Hand-over after today's visit to the etch area of a 200 mm wafer fab.

They need a focus ring for their single-wafer plasma oxide etchers. It surrounds the wafer, evens out the etch at its edge and keeps plasma off the chuck's metal. Plasma eats it away, so they use 400 a year. They aim to pay at most 1,000 dollars each.

**It must fit:**
- Wafer: SEMI M1, 200 mm, 0.725 mm thick, with either a 57.5 mm flat or a notch up to 1.25 mm deep. The robot sets it down within 0.8 mm of the chuck's centre, any flat over the chuck's flat.
- Chuck: aluminium, 194.4 mm across, one flat 93.5 mm from the axis with 15 mm corner radii, same outline down its side. It warms from 20 to 100 °C.
- Insulating ring, which carries the focus ring: 206 mm bore, 250 mm outside, up to 0.3 mm off the chuck's centre. Its flat top lies 8.6 ± 0.05 mm below the chuck's face. Between it and the chuck, the space is open for 18 mm below that top.
- Cover ring: 216 mm inside, 239.6 mm outside, 6.3 mm thick, lower edges broken 1 mm. It lies in the focus ring, level with its top.

**Targets:**
- The wafer rests on the chuck alone. The ring's top is within 0.3 mm of the wafer's face.
- The ring stays within 0.5 mm of the chuck's centre and turns no more than 2°. A sliding wafer is stopped within 1.5 mm of centre.
- No open path down to the chuck beside the wafer. The chuck's side is covered to 20 mm below its face.
- Nothing sticks out past the insulating ring, where gas flows to the pump.
- Electrically insulating, under 100 ppm of metallic impurities.
- CHF3, CF4 and argon plasma at 0.27 mbar, ring at 20 to 200 °C, for at least 250 RF hours.
- At most 400 g. It is changed by gloved hand without tools, and cleaned in dilute acid.

## Design

Heights are from the insulating ring's top face, the seat, with the ring as fitted. The drawing has the ring upside down, with z = 0 at its top face.

## Design decisions

**1. The loads are heat and wear, not force.**
The ring carries its own weight and the cover ring's. The dangerous load is the chuck: over 80 K it grows by 194.4 × 23e-6 × 80 = 0.36 mm. A brittle ring that fits too closely would crack. Hand fitting adds tilt and knocks, and plasma takes material from every face it reaches.

**2. Fused quartz.**
Silicon conducts, so it fails the insulation target. Alumina insulates, but this shape holds 148 cm³, which at 3.9 g/cm³ is 577 g against the 400 g limit. It would also put aluminium into the plasma. Fused quartz at 2.2 g/cm³ gives 325 g, and semiconductor grade has under 50 ppm of impurities. It expands by only 0.55 ppm/K. Even fully restrained over 180 K, the stress is 72,000 MPa × 0.55e-6 × 180 = 7 MPa, against a tensile strength of about 48 MPa.

**3. One piece, with a sleeve hanging round the chuck.**
The alternative is a flat ring with a loose tube in the 5.8 mm space between chuck and insulating ring. It needs a second set of ground faces, and its joint is a crevice that traps particles and acid. I make ring and tube one body. The sleeve reaches 15.9 mm below the seat, inside the 18 mm available, and covers the chuck to 24.5 mm below its face.

**4. It centres on the chuck, not on the insulating ring.**
The insulating ring can be 0.3 mm off centre, which would use up most of the 0.5 mm allowance before any play. The bore is therefore 195 mm on the 194.4 mm chuck: 0.3 mm of shift each way cold, and 0.24 mm of diametral play left at 100 °C. A 194.7 mm bore would close at about 87 °C.

The sleeve is 203 mm outside, 1.5 mm clear of the insulating ring. With both offsets against it, 0.9 mm remains, enough to clear the 0.8 mm root radius at the seat.

**5. Only a short band of the bore fits closely.**
A straight bore 24.3 mm long with 0.6 mm of play binds at a tilt of about 1.3°, and a hand-held ring easily tilts that far. So only 3.7 mm of bore is close. Below it the bore opens at 3° a side, to 197.1 mm at the sleeve's mouth. The sleeve thins to 2.9 mm there, before its edge chamfers.

**6. One flat in the bore.**
A round bore would leave 4 mm of gap at the chuck's flat. The wafer's own flat lies 95.8 mm from the axis, so 1.7 mm of that gap would be open to the plasma. The bore's flat is at 93.8 mm, 0.3 mm from the chuck's. It also stops the ring turning, without a pin or a hole. Blends of 15 mm radius follow the chuck's corners and let a grinding wheel through.

**7. A round pocket for both kinds of wafer.**
A pocket that follows the wafer's flat would cover the edge more evenly, but a notched wafer is round there and would not fit. The pocket stays round at 201.4 mm, 0.7 mm a side round the wafer. A 0.6 mm lead-in at 45° widens the catch to 1.3 mm. The price is a ledge 6.9 mm wide at the flat, against 3.2 mm elsewhere.

**8. The ledge stays below the wafer.**
If the ledge touched, it would lift the wafer off its cooling face. It lies 8.4 mm above the seat, 0.2 mm under the chuck's face. The pocket is 1.1 mm deep, so the land round it is at 9.5 mm. The wafer's face is at 8.6 + 0.725 = 9.325 mm. The land starts 0.175 mm proud and wears towards level.

**9. A channel for the cover ring.**
It runs from 215 to 240.6 mm in diameter and is 6.3 mm deep, which gives the cover 0.5 mm of play a side and a level top. The floor left under it is 3.2 mm thick and lies on the insulating ring, so the cover's weight causes almost no bending. The rim outside it is also 3.2 mm, which leaves material to wear. That makes the outside 247 mm, inside the 250 mm limit.

**10. A blank formed near its shape.**
At 400 a year, a mould for glass this stiff when hot is out. Grinding from a slice of ingot is the safe route. But a 247 × 25.4 mm slice, even cored at 182 mm, weighs 1.2 kg for a 0.325 kg ring, and the rest is slow diamond work. The 1,000 dollar aim decides for a round blank, formed hot from heavy tube on a glass lathe. It asks for a shape that is round except in the bore, and for radii in the roots.

## Making the ring

1. Form the blank with a round bore of about 182 mm, inside the future flat. Leave about 0.45 mm to grind on the other faces.
2. Anneal it, to remove forming stress before cutting.
3. Rough out the bore and its flat with overlapping plunges of a core drill.
4. Diamond-grind the bore, taper, flat, pocket, seat, outside and channel. The wheel's rounded corners leave the 0.8 mm roots.
5. Chamfer the edges against chipping: 0.5 mm on land, rim and sleeve, 1 mm at the seat's outer edge, 0.2 mm at the ledge.
6. Polish the clear faces. Lap the land and the rim's end together, in one plane.
7. Measure the ledge (8.35 to 8.40 mm from the seat), its parallelism to the seat (0.05 mm) and the land (at most 9.55 mm from the seat). Check for stress in polarised light, then clean.

Bought in: quartz tube with a purity certificate. There are no fasteners, inserts or coatings.

## Fitting it in the chamber

1. Vent, cool, lift out the worn ring by its rim with the cover ring still in it, tip out the cover ring, and wipe the seat.
2. Line up the flats and lower the new ring, pocket up, until it sits on the insulating ring.
3. Check the gap round the chuck and the ledge's height.
4. Lay in the cover ring and try a wafer transfer.

## Check against the brief

- **Wafer on the chuck alone:** met; 0.15 to 0.30 mm of gap over the tolerances of ledge and chuck.
- **Top within 0.3 mm of the wafer's face:** met when new if the land is at most 0.05 mm high; 0.13 to 0.23 mm proud over the chuck's tolerance, and 0.02 mm more round a thin wafer. Worn, to be tested.
- **Centring within 0.5 mm:** met; 0.3 mm cold, less when warm.
- **Turning within 2°:** met; about 1.5° each way with all play taken up.
- **Wafer set down 0.8 mm off:** 0.8 + 0.3 = 1.1 mm, against 1.3 mm of catch; its slide down the lead-in is to be tested.
- **Sliding wafer stopped within 1.5 mm:** about 1.0 mm by size, to be tested. Only 0.3 mm of the pocket's wall is straight, between lead-in and root radius.
- **No open path to the chuck:** met; a wafer pushed 0.7 mm aside still overlaps the ledge by 1.8 mm, by over 0.6 mm at its flat with the ring turned 1.5°, and by 0.5 mm at the deepest notch.
- **Chuck's side covered to 20 mm:** met; 24.5 mm.
- **Inside the insulating ring's edge:** met; 0.9 mm inside with both offsets against it.
- **Cover ring:** met; level, with 0.5 mm of play a side.
- **Insulation and purity:** met by the grade, under 50 ppm.
- **Plasma, temperature and 250 RF hours:** to be tested, along with how even the etch is at the wafer's edge and flat.
- **Mass:** met; 325 g.
- **Change without tools, acid cleaning:** met; held by 3.2 N of weight, with no crevices or coating. Hydrofluoric acid etches quartz, so such dips must be weak and short.
- **1,000 dollars:** not costed. The near-shape blank and the single piece serve it. Before release, a quartz shop must price the ring from both the formed blank and the ingot slice.

Trade-offs I accept:
- At a wafer's flat, 4.9 mm of ledge is open to the plasma and wears first.
- A ring laid on 3° askew starts over the chuck but cannot seat, and must be lined up by hand.
- The small grinding allowance needs a blank true to about 0.3 mm over 247 mm. That is doubtful in hot-formed quartz until the first blanks are measured. So this one stays open, and trial blanks must be measured before the route is fixed. The fallback is the ingot slice, at more cost; if that passes 1,000 dollars, the buyer must be asked.

design.py (build123d, millimetres) builds the pieces and their assembly, and ends with product, the parts list, where each made piece names the folder of its shop programs. Its other words: order: each copy with the way it comes from, and how far; part_of: the larger machine; yearly: how many are made in a year; spec: the ratings, loads, sizes and flows of such a product.

FILE: design.py
"""Quartz focus ring for the pedestal of a 200 mm plasma etch chamber.

It lies on its wafer face (z = 0), as on the bench. It is turned over to be fitted: pocket up, sleeve down.
"""

from math import radians, tan

from build123d import *


WAFER_D = 200  # SEMI M1 wafer, 0.725 thick, with a flat or a notch

BORE_D = 195  # on an aluminium chuck of 194.4 at most: 0.6 of play cold, 0.22 when 85 K warmer
BORE_FLAT = 93.8  # from the axis; keys the ring to the chuck
FLAT_BLEND = 15  # radius at both ends of the flat
BORE_DEPTH = 5  # only this short band centres on the chuck
BORE_TAPER = 3  # degrees a side from there on, so that a tilted ring slides home and doesn't wedge

# The pocket stays round where the bore has its flat, so the ledge is wider there
POCKET_D = 201.4  # 0.7 a side round the SEMI M1 wafer
POCKET_DEPTH = 1.1  # the ledge runs under the wafer's overhang; the land stands 0.18 over its face
POCKET_LEAD = 0.6  # guides in a wafer that comes down off centre
LAND_D = 215  # the lapped land carries the wafer's plane on past its edge

HEIGHT = 25.4
SLEEVE_D = 203  # hangs free between chuck and insulating ring, 1.5 clear of the latter
OUTER_D = 247
SEAT_Z = 9.5  # the flange's back rests on the insulating ring, the ledge 0.1 to 0.3 under the chuck's face
WALL = 3.2  # of flange and rim

CHAMFER = 0.5
RIM_CHAMFER = 1
LEDGE_BREAK = 0.2  # chamfer at the ledge's edge, and radius at its root
ROOT_R = 0.8

RELIEF = (HEIGHT - BORE_DEPTH) * tan(radians(BORE_TAPER))  # at the sleeve's mouth
# The channel between land and rim takes the chamber's cover ring, with 0.5 of play a side
CHANNEL_D = OUTER_D - 2 * WALL
CHANNEL_DEPTH = SEAT_Z - WALL


def bore_outline(grow=0):
    """The bore's circle with one blended flat on its +Y side, grown evenly all round."""
    with BuildSketch(mode=Mode.PRIVATE) as outline:
        Circle(BORE_D / 2 + grow)
        split(bisect_by=Plane.XZ.offset(-BORE_FLAT - grow))
        fillet(outline.vertices().group_by(Axis.Y)[-1], FLAT_BLEND + grow)
    return outline.sketch


def make_focus_ring():
    with BuildPart() as ring:
        # Flange and sleeve
        with BuildSketch():
            Circle(OUTER_D / 2)
        extrude(amount=SEAT_Z)
        chamfer(ring.edges().group_by(Axis.Z)[-1], RIM_CHAMFER)
        with BuildSketch(Plane.XY.offset(SEAT_Z)):
            Circle(SLEEVE_D / 2)
        extrude(amount=HEIGHT - SEAT_Z)
        fillet(ring.edges(Select.LAST).group_by(Axis.Z)[0], ROOT_R)

        # Channel
        with BuildSketch():
            Circle(CHANNEL_D / 2)
            Circle(LAND_D / 2, mode=Mode.SUBTRACT)
        extrude(amount=CHANNEL_DEPTH, mode=Mode.SUBTRACT)
        fillet(ring.edges(Select.LAST).group_by(Axis.Z)[-1], ROOT_R)

        # Taper in the sleeve
        with BuildSketch(Plane((0, 0, HEIGHT), x_dir=(-1, 0, 0), z_dir=(0, 0, -1))):
            add(bore_outline(RELIEF))
        extrude(amount=HEIGHT - BORE_DEPTH, taper=BORE_TAPER, mode=Mode.SUBTRACT)

        # Edges of land, rim and sleeve, against chipping
        levels = ring.edges().group_by(Axis.Z)
        chamfer(levels[0] + levels[-1], CHAMFER)

        # Wafer pocket
        with BuildSketch():
            Circle(POCKET_D / 2)
        extrude(amount=POCKET_DEPTH, mode=Mode.SUBTRACT)
        mouth, root = ring.edges(Select.LAST).filter_by(GeomType.CIRCLE).sort_by(Axis.Z)
        chamfer(mouth, POCKET_LEAD)
        fillet(root, LEDGE_BREAK)

        # Bore
        extrude(bore_outline(), amount=BORE_DEPTH, mode=Mode.SUBTRACT)
        chamfer(ring.edges(Select.LAST).group_by(Axis.Z)[0], LEDGE_BREAK)
    return ring.part


if __name__ == "__main__":
    assembly = Compound(children=[
        Location((0, 0, 0)) * make_focus_ring(),  # Focus ring-1
    ])

product = {
    "name": "Quartz focus ring, 195 mm",
    "yearly": 400,
    "part_of": "plasma etch chamber",
    # Semiconductor-grade fused quartz; the land and the rim's end are frosted, the rest is clear
    "pieces": {"Focus ring": {"folder": "focus_ring", "material": "quartz glass", "finish": "clear"}},
    "order": [{"put": ["Focus ring-1"]}],
    "spec": {
        "size": [OUTER_D, OUTER_D, HEIGHT],
        "grams": 325,
        "wafer": WAFER_D,
        "mates": [
            ["Focus ring-1", f"wafer pocket {WAFER_D}", [0, 0, POCKET_DEPTH], [0, 0, -1]],
            ["Focus ring-1", f"pedestal bore {BORE_D} with flat", [0, 0, BORE_DEPTH], [0, 0, 1]],
            ["Focus ring-1", f"insulator seat {SLEEVE_D} to {OUTER_D}", [0, 0, SEAT_Z], [0, 0, 1]],
            ["Focus ring-1", f"cover channel {LAND_D} to {CHANNEL_D}", [0, 0, CHANNEL_DEPTH], [0, 0, -1]],
        ],
        "vacuum": ["Focus ring-1"],
        "wetted": ["Focus ring-1"],
        # A typical oxide etch; it slowly consumes the ring, which is a wear part
        "meets": ["CHF3 plasma", "CF4 plasma", "Ar plasma"],
        "mbar": 0.27,
        "range_c": [20, 200],  # of the ring; the chuck stays under 100
    },
}
